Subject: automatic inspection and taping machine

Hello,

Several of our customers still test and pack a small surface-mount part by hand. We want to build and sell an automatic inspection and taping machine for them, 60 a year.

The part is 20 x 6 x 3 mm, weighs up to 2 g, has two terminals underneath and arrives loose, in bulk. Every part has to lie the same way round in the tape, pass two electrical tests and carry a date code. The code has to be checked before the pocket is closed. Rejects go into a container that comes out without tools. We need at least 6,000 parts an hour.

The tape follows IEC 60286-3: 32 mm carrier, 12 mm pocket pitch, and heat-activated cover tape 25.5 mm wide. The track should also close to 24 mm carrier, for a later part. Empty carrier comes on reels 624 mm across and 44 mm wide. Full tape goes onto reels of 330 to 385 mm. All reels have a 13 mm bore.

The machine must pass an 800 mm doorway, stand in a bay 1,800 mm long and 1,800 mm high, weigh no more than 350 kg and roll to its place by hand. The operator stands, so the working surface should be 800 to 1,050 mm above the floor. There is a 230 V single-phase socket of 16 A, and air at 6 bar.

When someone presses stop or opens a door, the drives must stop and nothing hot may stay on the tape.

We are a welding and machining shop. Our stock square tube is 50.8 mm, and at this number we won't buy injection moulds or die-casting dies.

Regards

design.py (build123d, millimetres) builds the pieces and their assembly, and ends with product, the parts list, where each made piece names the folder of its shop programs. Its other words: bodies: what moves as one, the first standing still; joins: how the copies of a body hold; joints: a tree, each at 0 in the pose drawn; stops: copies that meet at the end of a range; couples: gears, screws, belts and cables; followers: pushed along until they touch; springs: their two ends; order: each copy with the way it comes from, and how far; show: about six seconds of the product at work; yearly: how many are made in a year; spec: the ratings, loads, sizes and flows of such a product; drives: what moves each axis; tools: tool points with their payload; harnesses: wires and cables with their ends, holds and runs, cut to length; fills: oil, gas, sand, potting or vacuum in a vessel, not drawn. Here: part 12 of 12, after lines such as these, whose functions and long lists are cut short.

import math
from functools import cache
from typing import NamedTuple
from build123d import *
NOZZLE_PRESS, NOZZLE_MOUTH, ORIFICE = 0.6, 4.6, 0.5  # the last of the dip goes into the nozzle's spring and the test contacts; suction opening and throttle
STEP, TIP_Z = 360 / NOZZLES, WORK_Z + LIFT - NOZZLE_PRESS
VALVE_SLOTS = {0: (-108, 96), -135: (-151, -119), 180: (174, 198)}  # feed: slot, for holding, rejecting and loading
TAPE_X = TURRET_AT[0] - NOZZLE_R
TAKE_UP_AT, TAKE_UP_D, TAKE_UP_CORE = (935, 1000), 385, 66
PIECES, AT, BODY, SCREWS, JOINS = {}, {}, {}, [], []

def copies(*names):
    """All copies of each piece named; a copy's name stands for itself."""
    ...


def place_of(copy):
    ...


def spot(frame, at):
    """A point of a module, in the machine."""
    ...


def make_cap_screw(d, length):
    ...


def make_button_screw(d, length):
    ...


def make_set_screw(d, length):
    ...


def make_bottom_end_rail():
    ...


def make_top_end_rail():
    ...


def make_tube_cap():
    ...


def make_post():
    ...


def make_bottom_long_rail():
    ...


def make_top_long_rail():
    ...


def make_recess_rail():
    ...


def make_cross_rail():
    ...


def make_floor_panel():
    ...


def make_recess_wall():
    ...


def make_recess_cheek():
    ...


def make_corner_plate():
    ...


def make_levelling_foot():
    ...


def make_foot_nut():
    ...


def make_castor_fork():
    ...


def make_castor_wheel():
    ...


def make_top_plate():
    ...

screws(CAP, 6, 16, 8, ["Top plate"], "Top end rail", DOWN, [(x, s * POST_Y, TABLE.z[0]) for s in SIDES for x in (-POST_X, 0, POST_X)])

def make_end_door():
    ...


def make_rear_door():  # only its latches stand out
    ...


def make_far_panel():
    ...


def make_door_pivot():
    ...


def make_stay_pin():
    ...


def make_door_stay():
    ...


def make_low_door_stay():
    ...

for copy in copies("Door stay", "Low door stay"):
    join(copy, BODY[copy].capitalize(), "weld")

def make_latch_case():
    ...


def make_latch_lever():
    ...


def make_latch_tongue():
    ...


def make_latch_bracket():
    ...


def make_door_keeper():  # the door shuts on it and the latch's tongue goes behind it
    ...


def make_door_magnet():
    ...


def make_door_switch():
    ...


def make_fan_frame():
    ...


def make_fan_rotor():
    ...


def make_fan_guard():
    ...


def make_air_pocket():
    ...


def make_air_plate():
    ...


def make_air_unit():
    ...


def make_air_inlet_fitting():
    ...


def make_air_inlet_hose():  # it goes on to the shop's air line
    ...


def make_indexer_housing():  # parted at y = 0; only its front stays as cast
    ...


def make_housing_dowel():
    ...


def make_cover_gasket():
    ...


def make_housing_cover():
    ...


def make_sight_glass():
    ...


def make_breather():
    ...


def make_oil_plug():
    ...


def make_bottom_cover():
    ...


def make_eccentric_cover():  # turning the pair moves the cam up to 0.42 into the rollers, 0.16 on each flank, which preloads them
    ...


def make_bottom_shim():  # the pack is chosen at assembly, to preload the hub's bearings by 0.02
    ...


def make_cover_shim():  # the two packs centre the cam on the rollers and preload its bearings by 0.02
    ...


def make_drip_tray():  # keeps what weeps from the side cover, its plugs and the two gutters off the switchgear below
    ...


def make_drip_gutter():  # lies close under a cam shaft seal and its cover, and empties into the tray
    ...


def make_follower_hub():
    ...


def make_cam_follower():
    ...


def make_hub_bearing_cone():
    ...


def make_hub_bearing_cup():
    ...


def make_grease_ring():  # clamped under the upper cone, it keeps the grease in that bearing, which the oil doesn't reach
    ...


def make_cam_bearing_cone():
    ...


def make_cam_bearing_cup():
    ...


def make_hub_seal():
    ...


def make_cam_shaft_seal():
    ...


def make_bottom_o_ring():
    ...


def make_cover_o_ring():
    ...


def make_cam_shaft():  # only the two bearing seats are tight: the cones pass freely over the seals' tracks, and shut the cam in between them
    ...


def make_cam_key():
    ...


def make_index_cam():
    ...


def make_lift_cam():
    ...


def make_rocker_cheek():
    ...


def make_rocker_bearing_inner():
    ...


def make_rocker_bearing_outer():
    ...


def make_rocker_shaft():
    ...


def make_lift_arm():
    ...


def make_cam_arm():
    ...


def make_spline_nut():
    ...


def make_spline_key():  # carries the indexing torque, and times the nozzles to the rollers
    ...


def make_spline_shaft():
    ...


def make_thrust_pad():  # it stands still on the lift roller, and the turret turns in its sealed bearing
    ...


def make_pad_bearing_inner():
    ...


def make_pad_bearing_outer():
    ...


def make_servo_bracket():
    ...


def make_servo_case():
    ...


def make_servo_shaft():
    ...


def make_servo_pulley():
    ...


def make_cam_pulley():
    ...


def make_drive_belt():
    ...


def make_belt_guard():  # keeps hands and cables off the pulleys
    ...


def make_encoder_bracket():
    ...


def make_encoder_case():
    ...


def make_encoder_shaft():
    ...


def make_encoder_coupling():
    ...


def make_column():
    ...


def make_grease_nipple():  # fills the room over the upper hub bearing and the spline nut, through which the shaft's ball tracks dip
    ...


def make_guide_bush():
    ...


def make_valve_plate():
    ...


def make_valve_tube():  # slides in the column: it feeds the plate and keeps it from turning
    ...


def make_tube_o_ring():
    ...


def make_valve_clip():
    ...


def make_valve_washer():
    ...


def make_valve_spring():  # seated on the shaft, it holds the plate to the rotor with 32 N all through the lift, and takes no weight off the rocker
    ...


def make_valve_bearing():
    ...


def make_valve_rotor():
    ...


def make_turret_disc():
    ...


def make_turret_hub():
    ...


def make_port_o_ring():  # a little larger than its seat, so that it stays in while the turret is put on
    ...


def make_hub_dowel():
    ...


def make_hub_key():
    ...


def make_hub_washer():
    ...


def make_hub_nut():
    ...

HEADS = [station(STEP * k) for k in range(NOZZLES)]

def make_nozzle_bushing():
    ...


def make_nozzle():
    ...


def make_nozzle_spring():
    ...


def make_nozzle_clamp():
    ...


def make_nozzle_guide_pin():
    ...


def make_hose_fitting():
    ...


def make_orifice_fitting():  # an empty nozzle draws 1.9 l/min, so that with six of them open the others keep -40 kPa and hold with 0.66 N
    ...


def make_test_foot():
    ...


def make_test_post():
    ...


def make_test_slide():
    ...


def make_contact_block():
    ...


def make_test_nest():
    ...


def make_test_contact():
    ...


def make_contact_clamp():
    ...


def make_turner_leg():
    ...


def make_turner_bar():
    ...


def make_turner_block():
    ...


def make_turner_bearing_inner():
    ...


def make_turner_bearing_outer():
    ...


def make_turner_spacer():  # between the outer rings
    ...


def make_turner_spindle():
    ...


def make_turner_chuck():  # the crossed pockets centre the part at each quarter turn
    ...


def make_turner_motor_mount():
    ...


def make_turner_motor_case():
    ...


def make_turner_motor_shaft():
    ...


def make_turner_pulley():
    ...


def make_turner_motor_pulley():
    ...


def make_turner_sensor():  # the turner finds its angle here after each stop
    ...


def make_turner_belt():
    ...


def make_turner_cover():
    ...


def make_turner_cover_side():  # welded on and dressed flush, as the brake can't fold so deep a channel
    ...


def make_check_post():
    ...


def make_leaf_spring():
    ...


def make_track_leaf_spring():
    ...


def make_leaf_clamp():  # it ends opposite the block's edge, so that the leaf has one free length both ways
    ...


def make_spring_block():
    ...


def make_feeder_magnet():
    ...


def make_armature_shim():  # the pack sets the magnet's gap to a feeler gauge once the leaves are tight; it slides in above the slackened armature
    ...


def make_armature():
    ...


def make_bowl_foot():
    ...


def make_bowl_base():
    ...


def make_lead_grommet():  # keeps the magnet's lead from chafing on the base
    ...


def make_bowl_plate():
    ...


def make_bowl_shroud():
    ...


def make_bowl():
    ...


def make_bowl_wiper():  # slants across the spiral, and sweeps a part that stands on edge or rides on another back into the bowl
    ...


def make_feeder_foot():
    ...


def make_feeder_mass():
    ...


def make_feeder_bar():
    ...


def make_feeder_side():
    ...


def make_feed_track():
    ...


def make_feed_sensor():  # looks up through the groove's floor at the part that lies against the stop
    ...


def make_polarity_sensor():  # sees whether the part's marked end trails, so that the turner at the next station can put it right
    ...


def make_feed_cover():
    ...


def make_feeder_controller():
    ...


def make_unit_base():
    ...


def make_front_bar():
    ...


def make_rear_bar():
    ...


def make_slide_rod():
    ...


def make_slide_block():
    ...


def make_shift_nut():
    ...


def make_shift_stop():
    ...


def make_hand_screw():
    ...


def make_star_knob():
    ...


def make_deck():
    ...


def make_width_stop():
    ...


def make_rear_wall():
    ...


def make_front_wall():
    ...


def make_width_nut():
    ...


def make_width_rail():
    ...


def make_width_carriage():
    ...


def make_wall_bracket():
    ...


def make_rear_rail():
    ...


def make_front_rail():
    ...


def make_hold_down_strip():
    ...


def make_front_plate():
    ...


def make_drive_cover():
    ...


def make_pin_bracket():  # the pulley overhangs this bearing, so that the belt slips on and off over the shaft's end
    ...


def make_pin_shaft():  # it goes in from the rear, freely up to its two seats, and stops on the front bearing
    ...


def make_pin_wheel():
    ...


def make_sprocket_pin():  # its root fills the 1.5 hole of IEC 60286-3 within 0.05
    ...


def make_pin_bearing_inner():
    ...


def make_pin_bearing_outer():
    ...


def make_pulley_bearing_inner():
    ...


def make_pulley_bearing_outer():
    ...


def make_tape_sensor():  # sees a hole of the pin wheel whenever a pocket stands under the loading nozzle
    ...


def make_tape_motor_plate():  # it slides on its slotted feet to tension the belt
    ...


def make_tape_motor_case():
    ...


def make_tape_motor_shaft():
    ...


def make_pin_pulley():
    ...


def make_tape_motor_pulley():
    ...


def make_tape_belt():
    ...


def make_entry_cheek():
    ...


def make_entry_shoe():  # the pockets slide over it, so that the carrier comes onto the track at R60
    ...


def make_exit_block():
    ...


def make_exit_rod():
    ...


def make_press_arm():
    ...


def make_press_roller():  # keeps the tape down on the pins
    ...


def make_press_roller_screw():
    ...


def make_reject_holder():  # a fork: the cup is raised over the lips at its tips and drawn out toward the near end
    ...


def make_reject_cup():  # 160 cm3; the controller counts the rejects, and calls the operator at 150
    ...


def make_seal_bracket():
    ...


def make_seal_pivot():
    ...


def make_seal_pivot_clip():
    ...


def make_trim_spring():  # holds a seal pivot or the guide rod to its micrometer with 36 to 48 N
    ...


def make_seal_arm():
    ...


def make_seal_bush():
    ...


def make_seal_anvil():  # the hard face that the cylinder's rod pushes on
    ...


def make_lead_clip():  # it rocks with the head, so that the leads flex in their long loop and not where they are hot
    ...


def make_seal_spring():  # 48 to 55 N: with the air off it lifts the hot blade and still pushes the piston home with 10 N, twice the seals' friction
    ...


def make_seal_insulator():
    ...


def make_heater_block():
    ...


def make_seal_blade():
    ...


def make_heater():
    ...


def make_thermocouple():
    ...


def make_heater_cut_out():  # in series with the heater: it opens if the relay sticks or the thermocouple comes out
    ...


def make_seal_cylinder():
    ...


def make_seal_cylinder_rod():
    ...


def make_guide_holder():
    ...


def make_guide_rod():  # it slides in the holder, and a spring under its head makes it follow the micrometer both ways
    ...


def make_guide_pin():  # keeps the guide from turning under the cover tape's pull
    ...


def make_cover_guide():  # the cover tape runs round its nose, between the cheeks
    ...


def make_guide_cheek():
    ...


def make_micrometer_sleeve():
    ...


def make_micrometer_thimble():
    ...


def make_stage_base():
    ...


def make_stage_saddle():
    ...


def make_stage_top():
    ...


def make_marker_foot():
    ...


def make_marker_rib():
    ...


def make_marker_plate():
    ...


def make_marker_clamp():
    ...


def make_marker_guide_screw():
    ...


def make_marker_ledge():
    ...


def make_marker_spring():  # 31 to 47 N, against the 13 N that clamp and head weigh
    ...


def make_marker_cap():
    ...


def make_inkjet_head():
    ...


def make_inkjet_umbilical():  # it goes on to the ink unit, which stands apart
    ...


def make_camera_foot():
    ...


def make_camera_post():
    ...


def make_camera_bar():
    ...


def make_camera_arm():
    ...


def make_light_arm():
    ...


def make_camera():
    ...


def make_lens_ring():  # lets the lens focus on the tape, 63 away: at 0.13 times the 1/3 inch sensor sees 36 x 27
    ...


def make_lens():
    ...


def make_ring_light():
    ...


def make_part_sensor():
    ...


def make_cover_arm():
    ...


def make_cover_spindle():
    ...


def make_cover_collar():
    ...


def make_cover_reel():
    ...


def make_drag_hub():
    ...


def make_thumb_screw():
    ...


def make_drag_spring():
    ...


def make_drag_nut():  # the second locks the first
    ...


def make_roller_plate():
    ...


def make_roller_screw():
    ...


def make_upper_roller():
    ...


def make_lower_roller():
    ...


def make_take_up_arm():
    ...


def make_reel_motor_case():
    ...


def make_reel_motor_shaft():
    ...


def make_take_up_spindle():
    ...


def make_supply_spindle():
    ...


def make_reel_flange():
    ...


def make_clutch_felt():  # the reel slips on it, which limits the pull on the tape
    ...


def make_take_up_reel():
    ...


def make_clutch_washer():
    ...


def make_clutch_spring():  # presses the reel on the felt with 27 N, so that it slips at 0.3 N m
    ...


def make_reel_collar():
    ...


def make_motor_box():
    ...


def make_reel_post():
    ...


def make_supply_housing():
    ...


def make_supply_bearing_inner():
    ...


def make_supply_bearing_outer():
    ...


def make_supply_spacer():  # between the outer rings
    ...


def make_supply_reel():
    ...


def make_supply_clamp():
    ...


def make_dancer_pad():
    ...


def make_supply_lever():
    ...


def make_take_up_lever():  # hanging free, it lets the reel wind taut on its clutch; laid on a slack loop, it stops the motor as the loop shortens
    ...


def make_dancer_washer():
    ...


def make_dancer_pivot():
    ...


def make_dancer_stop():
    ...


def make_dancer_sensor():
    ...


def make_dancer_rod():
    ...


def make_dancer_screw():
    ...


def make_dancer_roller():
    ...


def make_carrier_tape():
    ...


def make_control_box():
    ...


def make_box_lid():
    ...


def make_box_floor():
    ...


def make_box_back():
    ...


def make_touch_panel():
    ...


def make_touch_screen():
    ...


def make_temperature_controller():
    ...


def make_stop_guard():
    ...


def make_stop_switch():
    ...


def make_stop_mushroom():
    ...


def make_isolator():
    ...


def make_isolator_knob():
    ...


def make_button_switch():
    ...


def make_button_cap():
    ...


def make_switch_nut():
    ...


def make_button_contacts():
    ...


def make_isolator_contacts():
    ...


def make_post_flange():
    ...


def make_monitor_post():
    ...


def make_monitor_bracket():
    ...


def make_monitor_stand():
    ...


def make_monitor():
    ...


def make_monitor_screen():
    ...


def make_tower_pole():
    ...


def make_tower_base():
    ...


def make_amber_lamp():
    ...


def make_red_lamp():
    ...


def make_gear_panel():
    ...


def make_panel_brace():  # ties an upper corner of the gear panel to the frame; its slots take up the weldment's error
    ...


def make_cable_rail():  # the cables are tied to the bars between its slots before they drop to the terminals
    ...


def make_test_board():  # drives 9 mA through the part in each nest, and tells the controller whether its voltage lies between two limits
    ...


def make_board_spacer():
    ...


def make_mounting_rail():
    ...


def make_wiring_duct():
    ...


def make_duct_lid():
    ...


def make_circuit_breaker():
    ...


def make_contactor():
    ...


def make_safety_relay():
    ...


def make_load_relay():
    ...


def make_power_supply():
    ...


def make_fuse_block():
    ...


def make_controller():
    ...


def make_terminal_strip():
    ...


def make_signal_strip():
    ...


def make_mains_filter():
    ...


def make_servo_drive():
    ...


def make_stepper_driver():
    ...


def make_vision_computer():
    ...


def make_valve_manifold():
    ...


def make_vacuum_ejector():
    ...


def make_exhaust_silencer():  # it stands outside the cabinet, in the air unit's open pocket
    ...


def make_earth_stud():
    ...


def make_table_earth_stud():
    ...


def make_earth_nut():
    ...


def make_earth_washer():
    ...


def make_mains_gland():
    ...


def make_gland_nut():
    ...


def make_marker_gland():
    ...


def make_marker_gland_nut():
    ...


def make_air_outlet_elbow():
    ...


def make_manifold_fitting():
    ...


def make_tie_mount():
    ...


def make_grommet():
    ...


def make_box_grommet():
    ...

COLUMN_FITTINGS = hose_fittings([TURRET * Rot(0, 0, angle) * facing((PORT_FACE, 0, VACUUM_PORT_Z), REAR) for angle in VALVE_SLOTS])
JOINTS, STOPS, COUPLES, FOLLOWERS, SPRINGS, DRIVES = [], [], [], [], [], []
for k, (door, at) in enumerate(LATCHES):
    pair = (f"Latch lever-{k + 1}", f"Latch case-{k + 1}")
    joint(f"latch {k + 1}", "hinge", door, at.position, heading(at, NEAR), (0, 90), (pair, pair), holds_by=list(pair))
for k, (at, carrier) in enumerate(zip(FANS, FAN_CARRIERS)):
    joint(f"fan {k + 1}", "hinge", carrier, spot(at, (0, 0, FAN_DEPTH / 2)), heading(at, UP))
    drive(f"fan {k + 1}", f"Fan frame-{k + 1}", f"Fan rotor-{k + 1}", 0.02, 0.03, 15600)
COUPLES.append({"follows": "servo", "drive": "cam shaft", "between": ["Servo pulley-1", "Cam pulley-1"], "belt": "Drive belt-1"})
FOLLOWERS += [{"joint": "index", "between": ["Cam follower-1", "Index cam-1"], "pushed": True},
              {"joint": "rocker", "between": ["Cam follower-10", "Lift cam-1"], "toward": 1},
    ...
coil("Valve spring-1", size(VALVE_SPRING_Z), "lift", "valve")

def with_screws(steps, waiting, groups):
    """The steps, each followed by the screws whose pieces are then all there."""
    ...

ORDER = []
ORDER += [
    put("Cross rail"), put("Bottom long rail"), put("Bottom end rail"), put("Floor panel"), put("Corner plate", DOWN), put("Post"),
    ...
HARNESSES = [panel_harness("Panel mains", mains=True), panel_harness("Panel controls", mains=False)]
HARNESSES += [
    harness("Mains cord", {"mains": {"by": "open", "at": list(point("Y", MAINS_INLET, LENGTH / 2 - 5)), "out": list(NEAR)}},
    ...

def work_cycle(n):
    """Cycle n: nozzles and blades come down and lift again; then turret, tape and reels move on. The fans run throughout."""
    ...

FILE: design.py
if __name__ == "__main__":
    assembly = Compound(children=[
        *[at * make_bottom_end_rail() for at in AT["Bottom end rail"]],  # Bottom end rail
        *[at * make_top_end_rail() for at in AT["Top end rail"]],  # Top end rail
        *[at * make_tube_cap() for at in AT["Tube cap"]],  # Tube cap
        *[at * make_post() for at in AT["Post"]],  # Post
        *[at * make_bottom_long_rail() for at in AT["Bottom long rail"]],  # Bottom long rail
        *[at * make_top_long_rail() for at in AT["Top long rail"]],  # Top long rail
        *[at * make_recess_rail() for at in AT["Recess rail"]],  # Recess rail
        *[at * make_cross_rail() for at in AT["Cross rail"]],  # Cross rail
        *[at * make_floor_panel() for at in AT["Floor panel"]],  # Floor panel
        *[at * make_recess_wall() for at in AT["Recess wall"]],  # Recess wall
        *[at * make_recess_cheek() for at in AT["Recess cheek"]],  # Recess cheek
        *[at * make_corner_plate() for at in AT["Corner plate"]],  # Corner plate
        *[at * make_levelling_foot() for at in AT["Levelling foot"]],  # Levelling foot
        *[at * make_foot_nut() for at in AT["Foot nut"]],  # Foot nut
        *[at * make_castor_fork() for at in AT["Castor fork"]],  # Castor fork
        *[at * make_castor_wheel() for at in AT["Castor wheel"]],  # Castor wheel
        *[at * make_top_plate() for at in AT["Top plate"]],  # Top plate
        *[at * make_end_door() for at in AT["End door"]],  # End door
        *[at * make_rear_door() for at in AT["Rear door"]],  # Rear door
        *[at * make_far_panel() for at in AT["Far panel"]],  # Far panel
        *[at * make_door_pivot() for at in AT["Door pivot"]],  # Door pivot
        *[at * make_stay_pin() for at in AT["Stay pin"]],  # Stay pin
        *[at * make_door_stay() for at in AT["Door stay"]],  # Door stay
        *[at * make_low_door_stay() for at in AT["Low door stay"]],  # Low door stay
        *[at * make_latch_case() for at in AT["Latch case"]],  # Latch case
        *[at * make_latch_lever() for at in AT["Latch lever"]],  # Latch lever
        *[at * make_latch_tongue() for at in AT["Latch tongue"]],  # Latch tongue
        *[at * make_latch_bracket() for at in AT["Latch bracket"]],  # Latch bracket
        *[at * make_door_keeper() for at in AT["Door keeper"]],  # Door keeper
        *[at * make_door_magnet() for at in AT["Door magnet"]],  # Door magnet
        *[at * make_door_switch() for at in AT["Door switch"]],  # Door switch
        *[at * make_fan_frame() for at in AT["Fan frame"]],  # Fan frame
        *[at * make_fan_rotor() for at in AT["Fan rotor"]],  # Fan rotor
        *[at * make_fan_guard() for at in AT["Fan guard"]],  # Fan guard
        *[at * make_air_pocket() for at in AT["Air pocket"]],  # Air pocket
        *[at * make_air_plate() for at in AT["Air plate"]],  # Air plate
        *[at * make_air_unit() for at in AT["Air unit"]],  # Air unit
        *[at * make_air_inlet_fitting() for at in AT["Air inlet fitting"]],  # Air inlet fitting
        *[at * make_air_inlet_hose() for at in AT["Air inlet hose"]],  # Air inlet hose
        *[at * make_indexer_housing() for at in AT["Indexer housing"]],  # Indexer housing
        *[at * make_housing_dowel() for at in AT["Housing dowel"]],  # Housing dowel
        *[at * make_cover_gasket() for at in AT["Cover gasket"]],  # Cover gasket
        *[at * make_housing_cover() for at in AT["Housing cover"]],  # Housing cover
        *[at * make_sight_glass() for at in AT["Sight glass"]],  # Sight glass
        *[at * make_breather() for at in AT["Breather"]],  # Breather
        *[at * make_oil_plug() for at in AT["Oil plug"]],  # Oil plug
        *[at * make_bottom_cover() for at in AT["Bottom cover"]],  # Bottom cover
        *[at * make_eccentric_cover() for at in AT["Eccentric cover"]],  # Eccentric cover
        *[at * make_bottom_shim() for at in AT["Bottom shim"]],  # Bottom shim
        *[at * make_cover_shim() for at in AT["Cover shim"]],  # Cover shim
        *[at * make_drip_tray() for at in AT["Drip tray"]],  # Drip tray
        *[at * make_drip_gutter() for at in AT["Drip gutter"]],  # Drip gutter
        *[at * make_follower_hub() for at in AT["Follower hub"]],  # Follower hub
        *[at * make_cam_follower() for at in AT["Cam follower"]],  # Cam follower
        *[at * make_hub_bearing_cone() for at in AT["Hub bearing cone"]],  # Hub bearing cone
        *[at * make_hub_bearing_cup() for at in AT["Hub bearing cup"]],  # Hub bearing cup
        *[at * make_grease_ring() for at in AT["Grease ring"]],  # Grease ring
        *[at * make_cam_bearing_cone() for at in AT["Cam bearing cone"]],  # Cam bearing cone
        *[at * make_cam_bearing_cup() for at in AT["Cam bearing cup"]],  # Cam bearing cup
        *[at * make_hub_seal() for at in AT["Hub seal"]],  # Hub seal
        *[at * make_cam_shaft_seal() for at in AT["Cam shaft seal"]],  # Cam shaft seal
        *[at * make_bottom_o_ring() for at in AT["Bottom O-ring"]],  # Bottom O-ring
        *[at * make_cover_o_ring() for at in AT["Cover O-ring"]],  # Cover O-ring
        *[at * make_cam_shaft() for at in AT["Cam shaft"]],  # Cam shaft
        *[at * make_cam_key() for at in AT["Cam key"]],  # Cam key
        *[at * make_index_cam() for at in AT["Index cam"]],  # Index cam
        *[at * make_lift_cam() for at in AT["Lift cam"]],  # Lift cam
        *[at * make_rocker_cheek() for at in AT["Rocker cheek"]],  # Rocker cheek
        *[at * make_rocker_bearing_inner() for at in AT["Rocker bearing inner"]],  # Rocker bearing inner
        *[at * make_rocker_bearing_outer() for at in AT["Rocker bearing outer"]],  # Rocker bearing outer
        *[at * make_rocker_shaft() for at in AT["Rocker shaft"]],  # Rocker shaft
        *[at * make_lift_arm() for at in AT["Lift arm"]],  # Lift arm
        *[at * make_cam_arm() for at in AT["Cam arm"]],  # Cam arm
        *[at * make_spline_nut() for at in AT["Spline nut"]],  # Spline nut
        *[at * make_spline_key() for at in AT["Spline key"]],  # Spline key
        *[at * make_spline_shaft() for at in AT["Spline shaft"]],  # Spline shaft
        *[at * make_thrust_pad() for at in AT["Thrust pad"]],  # Thrust pad
        *[at * make_pad_bearing_inner() for at in AT["Pad bearing inner"]],  # Pad bearing inner
        *[at * make_pad_bearing_outer() for at in AT["Pad bearing outer"]],  # Pad bearing outer
        *[at * make_servo_bracket() for at in AT["Servo bracket"]],  # Servo bracket
        *[at * make_servo_case() for at in AT["Servo case"]],  # Servo case
        *[at * make_servo_shaft() for at in AT["Servo shaft"]],  # Servo shaft
        *[at * make_servo_pulley() for at in AT["Servo pulley"]],  # Servo pulley
        *[at * make_cam_pulley() for at in AT["Cam pulley"]],  # Cam pulley
        *[at * make_drive_belt() for at in AT["Drive belt"]],  # Drive belt
        *[at * make_belt_guard() for at in AT["Belt guard"]],  # Belt guard
        *[at * make_encoder_bracket() for at in AT["Encoder bracket"]],  # Encoder bracket
        *[at * make_encoder_case() for at in AT["Encoder case"]],  # Encoder case
        *[at * make_encoder_shaft() for at in AT["Encoder shaft"]],  # Encoder shaft
        *[at * make_encoder_coupling() for at in AT["Encoder coupling"]],  # Encoder coupling
        *[at * make_column() for at in AT["Column"]],  # Column
        *[at * make_grease_nipple() for at in AT["Grease nipple"]],  # Grease nipple
        *[at * make_guide_bush() for at in AT["Guide bush"]],  # Guide bush
        *[at * make_valve_plate() for at in AT["Valve plate"]],  # Valve plate
        *[at * make_valve_tube() for at in AT["Valve tube"]],  # Valve tube
        *[at * make_tube_o_ring() for at in AT["Tube O-ring"]],  # Tube O-ring
        *[at * make_valve_clip() for at in AT["Valve clip"]],  # Valve clip
        *[at * make_valve_washer() for at in AT["Valve washer"]],  # Valve washer
        *[at * make_valve_spring() for at in AT["Valve spring"]],  # Valve spring
        *[at * make_valve_bearing() for at in AT["Valve bearing"]],  # Valve bearing
        *[at * make_valve_rotor() for at in AT["Valve rotor"]],  # Valve rotor
        *[at * make_turret_disc() for at in AT["Turret disc"]],  # Turret disc
        *[at * make_turret_hub() for at in AT["Turret hub"]],  # Turret hub
        *[at * make_port_o_ring() for at in AT["Port O-ring"]],  # Port O-ring
        *[at * make_hub_dowel() for at in AT["Hub dowel"]],  # Hub dowel
        *[at * make_hub_key() for at in AT["Hub key"]],  # Hub key
        *[at * make_hub_washer() for at in AT["Hub washer"]],  # Hub washer
        *[at * make_hub_nut() for at in AT["Hub nut"]],  # Hub nut
        *[at * make_nozzle_bushing() for at in AT["Nozzle bushing"]],  # Nozzle bushing
        *[at * make_nozzle() for at in AT["Nozzle"]],  # Nozzle
        *[at * make_nozzle_spring() for at in AT["Nozzle spring"]],  # Nozzle spring
        *[at * make_nozzle_clamp() for at in AT["Nozzle clamp"]],  # Nozzle clamp
        *[at * make_nozzle_guide_pin() for at in AT["Nozzle guide pin"]],  # Nozzle guide pin
        *[at * make_hose_fitting() for at in AT["Hose fitting"]],  # Hose fitting
        *[at * make_orifice_fitting() for at in AT["Orifice fitting"]],  # Orifice fitting
        *[at * make_test_foot() for at in AT["Test foot"]],  # Test foot
        *[at * make_test_post() for at in AT["Test post"]],  # Test post
        *[at * make_test_slide() for at in AT["Test slide"]],  # Test slide
        *[at * make_contact_block() for at in AT["Contact block"]],  # Contact block
        *[at * make_test_nest() for at in AT["Test nest"]],  # Test nest
        *[at * make_test_contact() for at in AT["Test contact"]],  # Test contact
        *[at * make_contact_clamp() for at in AT["Contact clamp"]],  # Contact clamp
        *[at * make_turner_leg() for at in AT["Turner leg"]],  # Turner leg
        *[at * make_turner_bar() for at in AT["Turner bar"]],  # Turner bar
        *[at * make_turner_block() for at in AT["Turner block"]],  # Turner block
        *[at * make_turner_bearing_inner() for at in AT["Turner bearing inner"]],  # Turner bearing inner
        *[at * make_turner_bearing_outer() for at in AT["Turner bearing outer"]],  # Turner bearing outer
        *[at * make_turner_spacer() for at in AT["Turner spacer"]],  # Turner spacer
        *[at * make_turner_spindle() for at in AT["Turner spindle"]],  # Turner spindle
        *[at * make_turner_chuck() for at in AT["Turner chuck"]],  # Turner chuck
        *[at * make_turner_motor_mount() for at in AT["Turner motor mount"]],  # Turner motor mount
        *[at * make_turner_motor_case() for at in AT["Turner motor case"]],  # Turner motor case
        *[at * make_turner_motor_shaft() for at in AT["Turner motor shaft"]],  # Turner motor shaft
        *[at * make_turner_pulley() for at in AT["Turner pulley"]],  # Turner pulley
        *[at * make_turner_motor_pulley() for at in AT["Turner motor pulley"]],  # Turner motor pulley
        *[at * make_turner_sensor() for at in AT["Turner sensor"]],  # Turner sensor
        *[at * make_turner_belt() for at in AT["Turner belt"]],  # Turner belt
        *[at * make_turner_cover() for at in AT["Turner cover"]],  # Turner cover
        *[at * make_turner_cover_side() for at in AT["Turner cover side"]],  # Turner cover side
        *[at * make_check_post() for at in AT["Check post"]],  # Check post
        *[at * make_leaf_spring() for at in AT["Leaf spring"]],  # Leaf spring
        *[at * make_track_leaf_spring() for at in AT["Track leaf spring"]],  # Track leaf spring
        *[at * make_leaf_clamp() for at in AT["Leaf clamp"]],  # Leaf clamp
        *[at * make_spring_block() for at in AT["Spring block"]],  # Spring block
        *[at * make_feeder_magnet() for at in AT["Feeder magnet"]],  # Feeder magnet
        *[at * make_armature_shim() for at in AT["Armature shim"]],  # Armature shim
        *[at * make_armature() for at in AT["Armature"]],  # Armature
        *[at * make_bowl_foot() for at in AT["Bowl foot"]],  # Bowl foot
        *[at * make_bowl_base() for at in AT["Bowl base"]],  # Bowl base

        *[at * make_lead_grommet() for at in AT["Lead grommet"]],  # Lead grommet
        *[at * make_bowl_plate() for at in AT["Bowl plate"]],  # Bowl plate
        *[at * make_bowl_shroud() for at in AT["Bowl shroud"]],  # Bowl shroud
        *[at * make_bowl() for at in AT["Bowl"]],  # Bowl
        *[at * make_bowl_wiper() for at in AT["Bowl wiper"]],  # Bowl wiper
        *[at * make_feeder_foot() for at in AT["Feeder foot"]],  # Feeder foot
        *[at * make_feeder_mass() for at in AT["Feeder mass"]],  # Feeder mass
        *[at * make_feeder_bar() for at in AT["Feeder bar"]],  # Feeder bar
        *[at * make_feeder_side() for at in AT["Feeder side"]],  # Feeder side
        *[at * make_feed_track() for at in AT["Feed track"]],  # Feed track
        *[at * make_feed_sensor() for at in AT["Feed sensor"]],  # Feed sensor
        *[at * make_polarity_sensor() for at in AT["Polarity sensor"]],  # Polarity sensor
        *[at * make_feed_cover() for at in AT["Feed cover"]],  # Feed cover
        *[at * make_feeder_controller() for at in AT["Feeder controller"]],  # Feeder controller
        *[at * make_unit_base() for at in AT["Unit base"]],  # Unit base
        *[at * make_front_bar() for at in AT["Front bar"]],  # Front bar
        *[at * make_rear_bar() for at in AT["Rear bar"]],  # Rear bar
        *[at * make_slide_rod() for at in AT["Slide rod"]],  # Slide rod
        *[at * make_slide_block() for at in AT["Slide block"]],  # Slide block
        *[at * make_shift_nut() for at in AT["Shift nut"]],  # Shift nut
        *[at * make_shift_stop() for at in AT["Shift stop"]],  # Shift stop
        *[at * make_hand_screw() for at in AT["Hand screw"]],  # Hand screw
        *[at * make_star_knob() for at in AT["Star knob"]],  # Star knob
        *[at * make_deck() for at in AT["Deck"]],  # Deck
        *[at * make_width_stop() for at in AT["Width stop"]],  # Width stop
        *[at * make_rear_wall() for at in AT["Rear wall"]],  # Rear wall
        *[at * make_front_wall() for at in AT["Front wall"]],  # Front wall
        *[at * make_width_nut() for at in AT["Width nut"]],  # Width nut
        *[at * make_width_rail() for at in AT["Width rail"]],  # Width rail
        *[at * make_width_carriage() for at in AT["Width carriage"]],  # Width carriage
        *[at * make_wall_bracket() for at in AT["Wall bracket"]],  # Wall bracket
        *[at * make_rear_rail() for at in AT["Rear rail"]],  # Rear rail
        *[at * make_front_rail() for at in AT["Front rail"]],  # Front rail
        *[at * make_hold_down_strip() for at in AT["Hold-down strip"]],  # Hold-down strip
        *[at * make_front_plate() for at in AT["Front plate"]],  # Front plate
        *[at * make_drive_cover() for at in AT["Drive cover"]],  # Drive cover
        *[at * make_pin_bracket() for at in AT["Pin bracket"]],  # Pin bracket
        *[at * make_pin_shaft() for at in AT["Pin shaft"]],  # Pin shaft
        *[at * make_pin_wheel() for at in AT["Pin wheel"]],  # Pin wheel
        *[at * make_sprocket_pin() for at in AT["Sprocket pin"]],  # Sprocket pin
        *[at * make_pin_bearing_inner() for at in AT["Pin bearing inner"]],  # Pin bearing inner
        *[at * make_pin_bearing_outer() for at in AT["Pin bearing outer"]],  # Pin bearing outer
        *[at * make_pulley_bearing_inner() for at in AT["Pulley bearing inner"]],  # Pulley bearing inner
        *[at * make_pulley_bearing_outer() for at in AT["Pulley bearing outer"]],  # Pulley bearing outer
        *[at * make_tape_sensor() for at in AT["Tape sensor"]],  # Tape sensor
        *[at * make_tape_motor_plate() for at in AT["Tape motor plate"]],  # Tape motor plate
        *[at * make_tape_motor_case() for at in AT["Tape motor case"]],  # Tape motor case
        *[at * make_tape_motor_shaft() for at in AT["Tape motor shaft"]],  # Tape motor shaft
        *[at * make_pin_pulley() for at in AT["Pin pulley"]],  # Pin pulley
        *[at * make_tape_motor_pulley() for at in AT["Tape motor pulley"]],  # Tape motor pulley
        *[at * make_tape_belt() for at in AT["Tape belt"]],  # Tape belt
        *[at * make_entry_cheek() for at in AT["Entry cheek"]],  # Entry cheek
        *[at * make_entry_shoe() for at in AT["Entry shoe"]],  # Entry shoe
        *[at * make_exit_block() for at in AT["Exit block"]],  # Exit block
        *[at * make_exit_rod() for at in AT["Exit rod"]],  # Exit rod
        *[at * make_press_arm() for at in AT["Press arm"]],  # Press arm
        *[at * make_press_roller() for at in AT["Press roller"]],  # Press roller
        *[at * make_press_roller_screw() for at in AT["Press roller screw"]],  # Press roller screw
        *[at * make_reject_holder() for at in AT["Reject holder"]],  # Reject holder
        *[at * make_reject_cup() for at in AT["Reject cup"]],  # Reject cup
        *[at * make_seal_bracket() for at in AT["Seal bracket"]],  # Seal bracket
        *[at * make_seal_pivot() for at in AT["Seal pivot"]],  # Seal pivot
        *[at * make_seal_pivot_clip() for at in AT["Seal pivot clip"]],  # Seal pivot clip
        *[at * make_trim_spring() for at in AT["Trim spring"]],  # Trim spring
        *[at * make_seal_arm() for at in AT["Seal arm"]],  # Seal arm
        *[at * make_seal_bush() for at in AT["Seal bush"]],  # Seal bush
        *[at * make_seal_anvil() for at in AT["Seal anvil"]],  # Seal anvil
        *[at * make_lead_clip() for at in AT["Lead clip"]],  # Lead clip
        *[at * make_seal_spring() for at in AT["Seal spring"]],  # Seal spring
        *[at * make_seal_insulator() for at in AT["Seal insulator"]],  # Seal insulator
        *[at * make_heater_block() for at in AT["Heater block"]],  # Heater block
        *[at * make_seal_blade() for at in AT["Seal blade"]],  # Seal blade
        *[at * make_heater() for at in AT["Heater"]],  # Heater
        *[at * make_thermocouple() for at in AT["Thermocouple"]],  # Thermocouple
        *[at * make_heater_cut_out() for at in AT["Heater cut-out"]],  # Heater cut-out
        *[at * make_seal_cylinder() for at in AT["Seal cylinder"]],  # Seal cylinder
        *[at * make_seal_cylinder_rod() for at in AT["Seal cylinder rod"]],  # Seal cylinder rod
        *[at * make_guide_holder() for at in AT["Guide holder"]],  # Guide holder
        *[at * make_guide_rod() for at in AT["Guide rod"]],  # Guide rod
        *[at * make_guide_pin() for at in AT["Guide pin"]],  # Guide pin
        *[at * make_cover_guide() for at in AT["Cover guide"]],  # Cover guide
        *[at * make_guide_cheek() for at in AT["Guide cheek"]],  # Guide cheek
        *[at * make_micrometer_sleeve() for at in AT["Micrometer sleeve"]],  # Micrometer sleeve
        *[at * make_micrometer_thimble() for at in AT["Micrometer thimble"]],  # Micrometer thimble
        *[at * make_stage_base() for at in AT["Stage base"]],  # Stage base
        *[at * make_stage_saddle() for at in AT["Stage saddle"]],  # Stage saddle
        *[at * make_stage_top() for at in AT["Stage top"]],  # Stage top
        *[at * make_marker_foot() for at in AT["Marker foot"]],  # Marker foot
        *[at * make_marker_rib() for at in AT["Marker rib"]],  # Marker rib
        *[at * make_marker_plate() for at in AT["Marker plate"]],  # Marker plate
        *[at * make_marker_clamp() for at in AT["Marker clamp"]],  # Marker clamp
        *[at * make_marker_guide_screw() for at in AT["Marker guide screw"]],  # Marker guide screw
        *[at * make_marker_ledge() for at in AT["Marker ledge"]],  # Marker ledge
        *[at * make_marker_spring() for at in AT["Marker spring"]],  # Marker spring
        *[at * make_marker_cap() for at in AT["Marker cap"]],  # Marker cap
        *[at * make_inkjet_head() for at in AT["Inkjet head"]],  # Inkjet head
        *[at * make_inkjet_umbilical() for at in AT["Inkjet umbilical"]],  # Inkjet umbilical
        *[at * make_camera_foot() for at in AT["Camera foot"]],  # Camera foot
        *[at * make_camera_post() for at in AT["Camera post"]],  # Camera post
        *[at * make_camera_bar() for at in AT["Camera bar"]],  # Camera bar
        *[at * make_camera_arm() for at in AT["Camera arm"]],  # Camera arm
        *[at * make_light_arm() for at in AT["Light arm"]],  # Light arm
        *[at * make_camera() for at in AT["Camera"]],  # Camera
        *[at * make_lens_ring() for at in AT["Lens ring"]],  # Lens ring
        *[at * make_lens() for at in AT["Lens"]],  # Lens
        *[at * make_ring_light() for at in AT["Ring light"]],  # Ring light
        *[at * make_part_sensor() for at in AT["Part sensor"]],  # Part sensor
        *[at * make_cover_arm() for at in AT["Cover arm"]],  # Cover arm
        *[at * make_cover_spindle() for at in AT["Cover spindle"]],  # Cover spindle
        *[at * make_cover_collar() for at in AT["Cover collar"]],  # Cover collar
        *[at * make_cover_reel() for at in AT["Cover reel"]],  # Cover reel
        *[at * make_drag_hub() for at in AT["Drag hub"]],  # Drag hub
        *[at * make_thumb_screw() for at in AT["Thumb screw"]],  # Thumb screw
        *[at * make_drag_spring() for at in AT["Drag spring"]],  # Drag spring
        *[at * make_drag_nut() for at in AT["Drag nut"]],  # Drag nut
        *[at * make_roller_plate() for at in AT["Roller plate"]],  # Roller plate
        *[at * make_roller_screw() for at in AT["Roller screw"]],  # Roller screw
        *[at * make_upper_roller() for at in AT["Upper roller"]],  # Upper roller
        *[at * make_lower_roller() for at in AT["Lower roller"]],  # Lower roller
        *[at * make_take_up_arm() for at in AT["Take-up arm"]],  # Take-up arm
        *[at * make_reel_motor_case() for at in AT["Reel motor case"]],  # Reel motor case
        *[at * make_reel_motor_shaft() for at in AT["Reel motor shaft"]],  # Reel motor shaft
        *[at * make_take_up_spindle() for at in AT["Take-up spindle"]],  # Take-up spindle
        *[at * make_supply_spindle() for at in AT["Supply spindle"]],  # Supply spindle
        *[at * make_reel_flange() for at in AT["Reel flange"]],  # Reel flange
        *[at * make_clutch_felt() for at in AT["Clutch felt"]],  # Clutch felt
        *[at * make_take_up_reel() for at in AT["Take-up reel"]],  # Take-up reel
        *[at * make_clutch_washer() for at in AT["Clutch washer"]],  # Clutch washer
        *[at * make_clutch_spring() for at in AT["Clutch spring"]],  # Clutch spring
        *[at * make_reel_collar() for at in AT["Reel collar"]],  # Reel collar
        *[at * make_motor_box() for at in AT["Motor box"]],  # Motor box
        *[at * make_reel_post() for at in AT["Reel post"]],  # Reel post
        *[at * make_supply_housing() for at in AT["Supply housing"]],  # Supply housing
        *[at * make_supply_bearing_inner() for at in AT["Supply bearing inner"]],  # Supply bearing inner
        *[at * make_supply_bearing_outer() for at in AT["Supply bearing outer"]],  # Supply bearing outer
        *[at * make_supply_spacer() for at in AT["Supply spacer"]],  # Supply spacer
        *[at * make_supply_reel() for at in AT["Supply reel"]],  # Supply reel
        *[at * make_supply_clamp() for at in AT["Supply clamp"]],  # Supply clamp
        *[at * make_dancer_pad() for at in AT["Dancer pad"]],  # Dancer pad
        *[at * make_supply_lever() for at in AT["Supply lever"]],  # Supply lever
        *[at * make_take_up_lever() for at in AT["Take-up lever"]],  # Take-up lever
        *[at * make_dancer_washer() for at in AT["Dancer washer"]],  # Dancer washer
        *[at * make_dancer_pivot() for at in AT["Dancer pivot"]],  # Dancer pivot
        *[at * make_dancer_stop() for at in AT["Dancer stop"]],  # Dancer stop
        *[at * make_dancer_sensor() for at in AT["Dancer sensor"]],  # Dancer sensor
        *[at * make_dancer_rod() for at in AT["Dancer rod"]],  # Dancer rod
        *[at * make_dancer_screw() for at in AT["Dancer screw"]],  # Dancer screw
        *[at * make_dancer_roller() for at in AT["Dancer roller"]],  # Dancer roller
        *[at * make_carrier_tape() for at in AT["Carrier tape"]],  # Carrier tape
        *[at * make_control_box() for at in AT["Control box"]],  # Control box
        *[at * make_box_lid() for at in AT["Box lid"]],  # Box lid
        *[at * make_box_floor() for at in AT["Box floor"]],  # Box floor
        *[at * make_box_back() for at in AT["Box back"]],  # Box back
        *[at * make_touch_panel() for at in AT["Touch panel"]],  # Touch panel
        *[at * make_touch_screen() for at in AT["Touch screen"]],  # Touch screen
        *[at * make_temperature_controller() for at in AT["Temperature controller"]],  # Temperature controller
        *[at * make_stop_guard() for at in AT["Stop guard"]],  # Stop guard
        *[at * make_stop_switch() for at in AT["Stop switch"]],  # Stop switch
        *[at * make_stop_mushroom() for at in AT["Stop mushroom"]],  # Stop mushroom
        *[at * make_isolator() for at in AT["Isolator"]],  # Isolator
        *[at * make_isolator_knob() for at in AT["Isolator knob"]],  # Isolator knob
        *[at * make_button_switch() for at in AT["Button switch"]],  # Button switch
        *[at * make_button_cap() for at in AT["Button cap"]],  # Button cap
        *[at * make_switch_nut() for at in AT["Switch nut"]],  # Switch nut
        *[at * make_button_contacts() for at in AT["Button contacts"]],  # Button contacts
        *[at * make_isolator_contacts() for at in AT["Isolator contacts"]],  # Isolator contacts
        *[at * make_post_flange() for at in AT["Post flange"]],  # Post flange
        *[at * make_monitor_post() for at in AT["Monitor post"]],  # Monitor post
        *[at * make_monitor_bracket() for at in AT["Monitor bracket"]],  # Monitor bracket
        *[at * make_monitor_stand() for at in AT["Monitor stand"]],  # Monitor stand
        *[at * make_monitor() for at in AT["Monitor"]],  # Monitor
        *[at * make_monitor_screen() for at in AT["Monitor screen"]],  # Monitor screen
        *[at * make_tower_pole() for at in AT["Tower pole"]],  # Tower pole
        *[at * make_tower_base() for at in AT["Tower base"]],  # Tower base
        *[at * make_amber_lamp() for at in AT["Amber lamp"]],  # Amber lamp
        *[at * make_red_lamp() for at in AT["Red lamp"]],  # Red lamp
        *[at * make_gear_panel() for at in AT["Gear panel"]],  # Gear panel
        *[at * make_panel_brace() for at in AT["Panel brace"]],  # Panel brace
        *[at * make_cable_rail() for at in AT["Cable rail"]],  # Cable rail
        *[at * make_test_board() for at in AT["Test board"]],  # Test board
        *[at * make_board_spacer() for at in AT["Board spacer"]],  # Board spacer
        *[at * make_mounting_rail() for at in AT["Mounting rail"]],  # Mounting rail
        *[at * make_wiring_duct() for at in AT["Wiring duct"]],  # Wiring duct
        *[at * make_duct_lid() for at in AT["Duct lid"]],  # Duct lid
        *[at * make_circuit_breaker() for at in AT["Circuit breaker"]],  # Circuit breaker
        *[at * make_contactor() for at in AT["Contactor"]],  # Contactor
        *[at * make_safety_relay() for at in AT["Safety relay"]],  # Safety relay
        *[at * make_load_relay() for at in AT["Load relay"]],  # Load relay
        *[at * make_power_supply() for at in AT["Power supply"]],  # Power supply
        *[at * make_fuse_block() for at in AT["Fuse block"]],  # Fuse block
        *[at * make_controller() for at in AT["Controller"]],  # Controller
        *[at * make_terminal_strip() for at in AT["Terminal strip"]],  # Terminal strip
        *[at * make_signal_strip() for at in AT["Signal strip"]],  # Signal strip
        *[at * make_mains_filter() for at in AT["Mains filter"]],  # Mains filter
        *[at * make_servo_drive() for at in AT["Servo drive"]],  # Servo drive
        *[at * make_stepper_driver() for at in AT["Stepper driver"]],  # Stepper driver
        *[at * make_vision_computer() for at in AT["Vision computer"]],  # Vision computer
        *[at * make_valve_manifold() for at in AT["Valve manifold"]],  # Valve manifold
        *[at * make_vacuum_ejector() for at in AT["Vacuum ejector"]],  # Vacuum ejector
        *[at * make_exhaust_silencer() for at in AT["Exhaust silencer"]],  # Exhaust silencer
        *[at * make_earth_stud() for at in AT["Earth stud"]],  # Earth stud
        *[at * make_table_earth_stud() for at in AT["Table earth stud"]],  # Table earth stud
        *[at * make_earth_nut() for at in AT["Earth nut"]],  # Earth nut
        *[at * make_earth_washer() for at in AT["Earth washer"]],  # Earth washer
        *[at * make_mains_gland() for at in AT["Mains gland"]],  # Mains gland
        *[at * make_gland_nut() for at in AT["Gland nut"]],  # Gland nut
        *[at * make_marker_gland() for at in AT["Marker gland"]],  # Marker gland
        *[at * make_marker_gland_nut() for at in AT["Marker gland nut"]],  # Marker gland nut
        *[at * make_air_outlet_elbow() for at in AT["Air outlet elbow"]],  # Air outlet elbow
        *[at * make_manifold_fitting() for at in AT["Manifold fitting"]],  # Manifold fitting
        *[at * make_tie_mount() for at in AT["Tie mount"]],  # Tie mount
        *[at * make_grommet() for at in AT["Grommet"]],  # Grommet
        *[at * make_box_grommet() for at in AT["Box grommet"]],  # Box grommet
        *[at * make_button_screw(3, 6) for at in AT["Button screw M3x6"]],  # Button screw M3x6
        *[at * make_button_screw(3, 8) for at in AT["Button screw M3x8"]],  # Button screw M3x8
        *[at * make_button_screw(3, 16) for at in AT["Button screw M3x16"]],  # Button screw M3x16
        *[at * make_button_screw(4, 6) for at in AT["Button screw M4x6"]],  # Button screw M4x6
        *[at * make_button_screw(4, 8) for at in AT["Button screw M4x8"]],  # Button screw M4x8
        *[at * make_button_screw(4, 12) for at in AT["Button screw M4x12"]],  # Button screw M4x12
        *[at * make_cap_screw(2, 6) for at in AT["Cap screw M2x6"]],  # Cap screw M2x6
        *[at * make_cap_screw(3, 6) for at in AT["Cap screw M3x6"]],  # Cap screw M3x6
        *[at * make_cap_screw(3, 8) for at in AT["Cap screw M3x8"]],  # Cap screw M3x8
        *[at * make_cap_screw(3, 10) for at in AT["Cap screw M3x10"]],  # Cap screw M3x10
        *[at * make_cap_screw(3, 12) for at in AT["Cap screw M3x12"]],  # Cap screw M3x12
        *[at * make_cap_screw(3, 16) for at in AT["Cap screw M3x16"]],  # Cap screw M3x16
        *[at * make_cap_screw(3, 25) for at in AT["Cap screw M3x25"]],  # Cap screw M3x25
        *[at * make_cap_screw(3, 35) for at in AT["Cap screw M3x35"]],  # Cap screw M3x35
        *[at * make_cap_screw(4, 10) for at in AT["Cap screw M4x10"]],  # Cap screw M4x10
        *[at * make_cap_screw(4, 12) for at in AT["Cap screw M4x12"]],  # Cap screw M4x12
        *[at * make_cap_screw(4, 16) for at in AT["Cap screw M4x16"]],  # Cap screw M4x16
        *[at * make_cap_screw(4, 20) for at in AT["Cap screw M4x20"]],  # Cap screw M4x20
        *[at * make_cap_screw(4, 25) for at in AT["Cap screw M4x25"]],  # Cap screw M4x25
        *[at * make_cap_screw(4, 35) for at in AT["Cap screw M4x35"]],  # Cap screw M4x35
        *[at * make_cap_screw(5, 8) for at in AT["Cap screw M5x8"]],  # Cap screw M5x8
        *[at * make_cap_screw(5, 12) for at in AT["Cap screw M5x12"]],  # Cap screw M5x12
        *[at * make_cap_screw(5, 16) for at in AT["Cap screw M5x16"]],  # Cap screw M5x16
        *[at * make_cap_screw(5, 20) for at in AT["Cap screw M5x20"]],  # Cap screw M5x20
        *[at * make_cap_screw(5, 25) for at in AT["Cap screw M5x25"]],  # Cap screw M5x25
        *[at * make_cap_screw(5, 35) for at in AT["Cap screw M5x35"]],  # Cap screw M5x35
        *[at * make_cap_screw(6, 16) for at in AT["Cap screw M6x16"]],  # Cap screw M6x16
        *[at * make_cap_screw(6, 20) for at in AT["Cap screw M6x20"]],  # Cap screw M6x20
        *[at * make_cap_screw(8, 16) for at in AT["Cap screw M8x16"]],  # Cap screw M8x16
        *[at * make_set_screw(3, 5) for at in AT["Set screw M3x5"]],  # Set screw M3x5
        *[at * make_set_screw(4, 5) for at in AT["Set screw M4x5"]],  # Set screw M4x5
        *[at * make_set_screw(4, 6) for at in AT["Set screw M4x6"]],  # Set screw M4x6
        *[at * make_set_screw(4, 8) for at in AT["Set screw M4x8"]],  # Set screw M4x8
        *[at * make_set_screw(5, 6) for at in AT["Set screw M5x6"]],  # Set screw M5x6
        *[at * make_set_screw(5, 8) for at in AT["Set screw M5x8"]],  # Set screw M5x8
        *[at * make_set_screw(6, 12) for at in AT["Set screw M6x12"]],  # Set screw M6x12
        *[at * make_set_screw(6, 20) for at in AT["Set screw M6x20"]],  # Set screw M6x20
        *[at * make_set_screw(8, 25) for at in AT["Set screw M8x25"]],  # Set screw M8x25
    ])

product = {
    "name": "Automatic inspection and taping machine",
    "yearly": 60,
    "pieces": PIECES,
    "bodies": {body: [copy for copy in BODY if BODY[copy] == body] for body in dict.fromkeys(BODY.values())},
    "joins": JOINS,
    "joints": JOINTS,
    "stops": STOPS,
    "couples": COUPLES,
    "followers": FOLLOWERS,
    "springs": SPRINGS,
    "drives": DRIVES,
    "tools": [{"on": "Nozzle-1", "at": spot(HEADS[0], (0, 0, TIP_Z)), "payload_kg": 0.005},
              {"on": "Take-up spindle-1", "at": [TAPE_X, *TAKE_UP_AT], "payload_kg": 2}],
    "fills": [{"in": "Indexer housing-1", "of": "mineral oil", "litres": 0.62}],  # to the middle of the sight glass
    "harnesses": HARNESSES,
    "order": with_screws(ORDER, {s.copy: s for s in SCREWS}, {})[0],
    "spec": {
        "size": [697, 1613, 1576],
        "grams": 280000,
        "volts": 230, "watts": 1500, "bar": 6, "rpm": 120, "range_c": [20, 250],
        "hot": {copy: 250 for copy in copies("Heater")},
        "flows": [{"of": "air", "bar": 0.6, "bore": d, "in": spot(place_of(start), (0, 0, 5)), "out": spot(place_of(end), (0, 0, 5))}  # drawn by the vacuum
                  for start, end, d in (("Nozzle-1", "Orifice fitting-1", ORIFICE),
                                        *((f"Hose fitting-{1 + round(angle % 360 / STEP)}", end, 2) for angle, end in zip(VALVE_SLOTS, COLUMN_FITTINGS)))],
        "mates": [["Rear rail-1", "tape track 32"], ["Take-up spindle-1", "reel arbor"],
                  ["Supply spindle-1", "reel arbor"], ["Cover spindle-1", "reel arbor"], ["Tape motor plate-1", "NEMA 23 mount"], ["Air unit-1", "G1/4"]],
    },
    "show": [step for n in range(3) for step in work_cycle(n)],
}
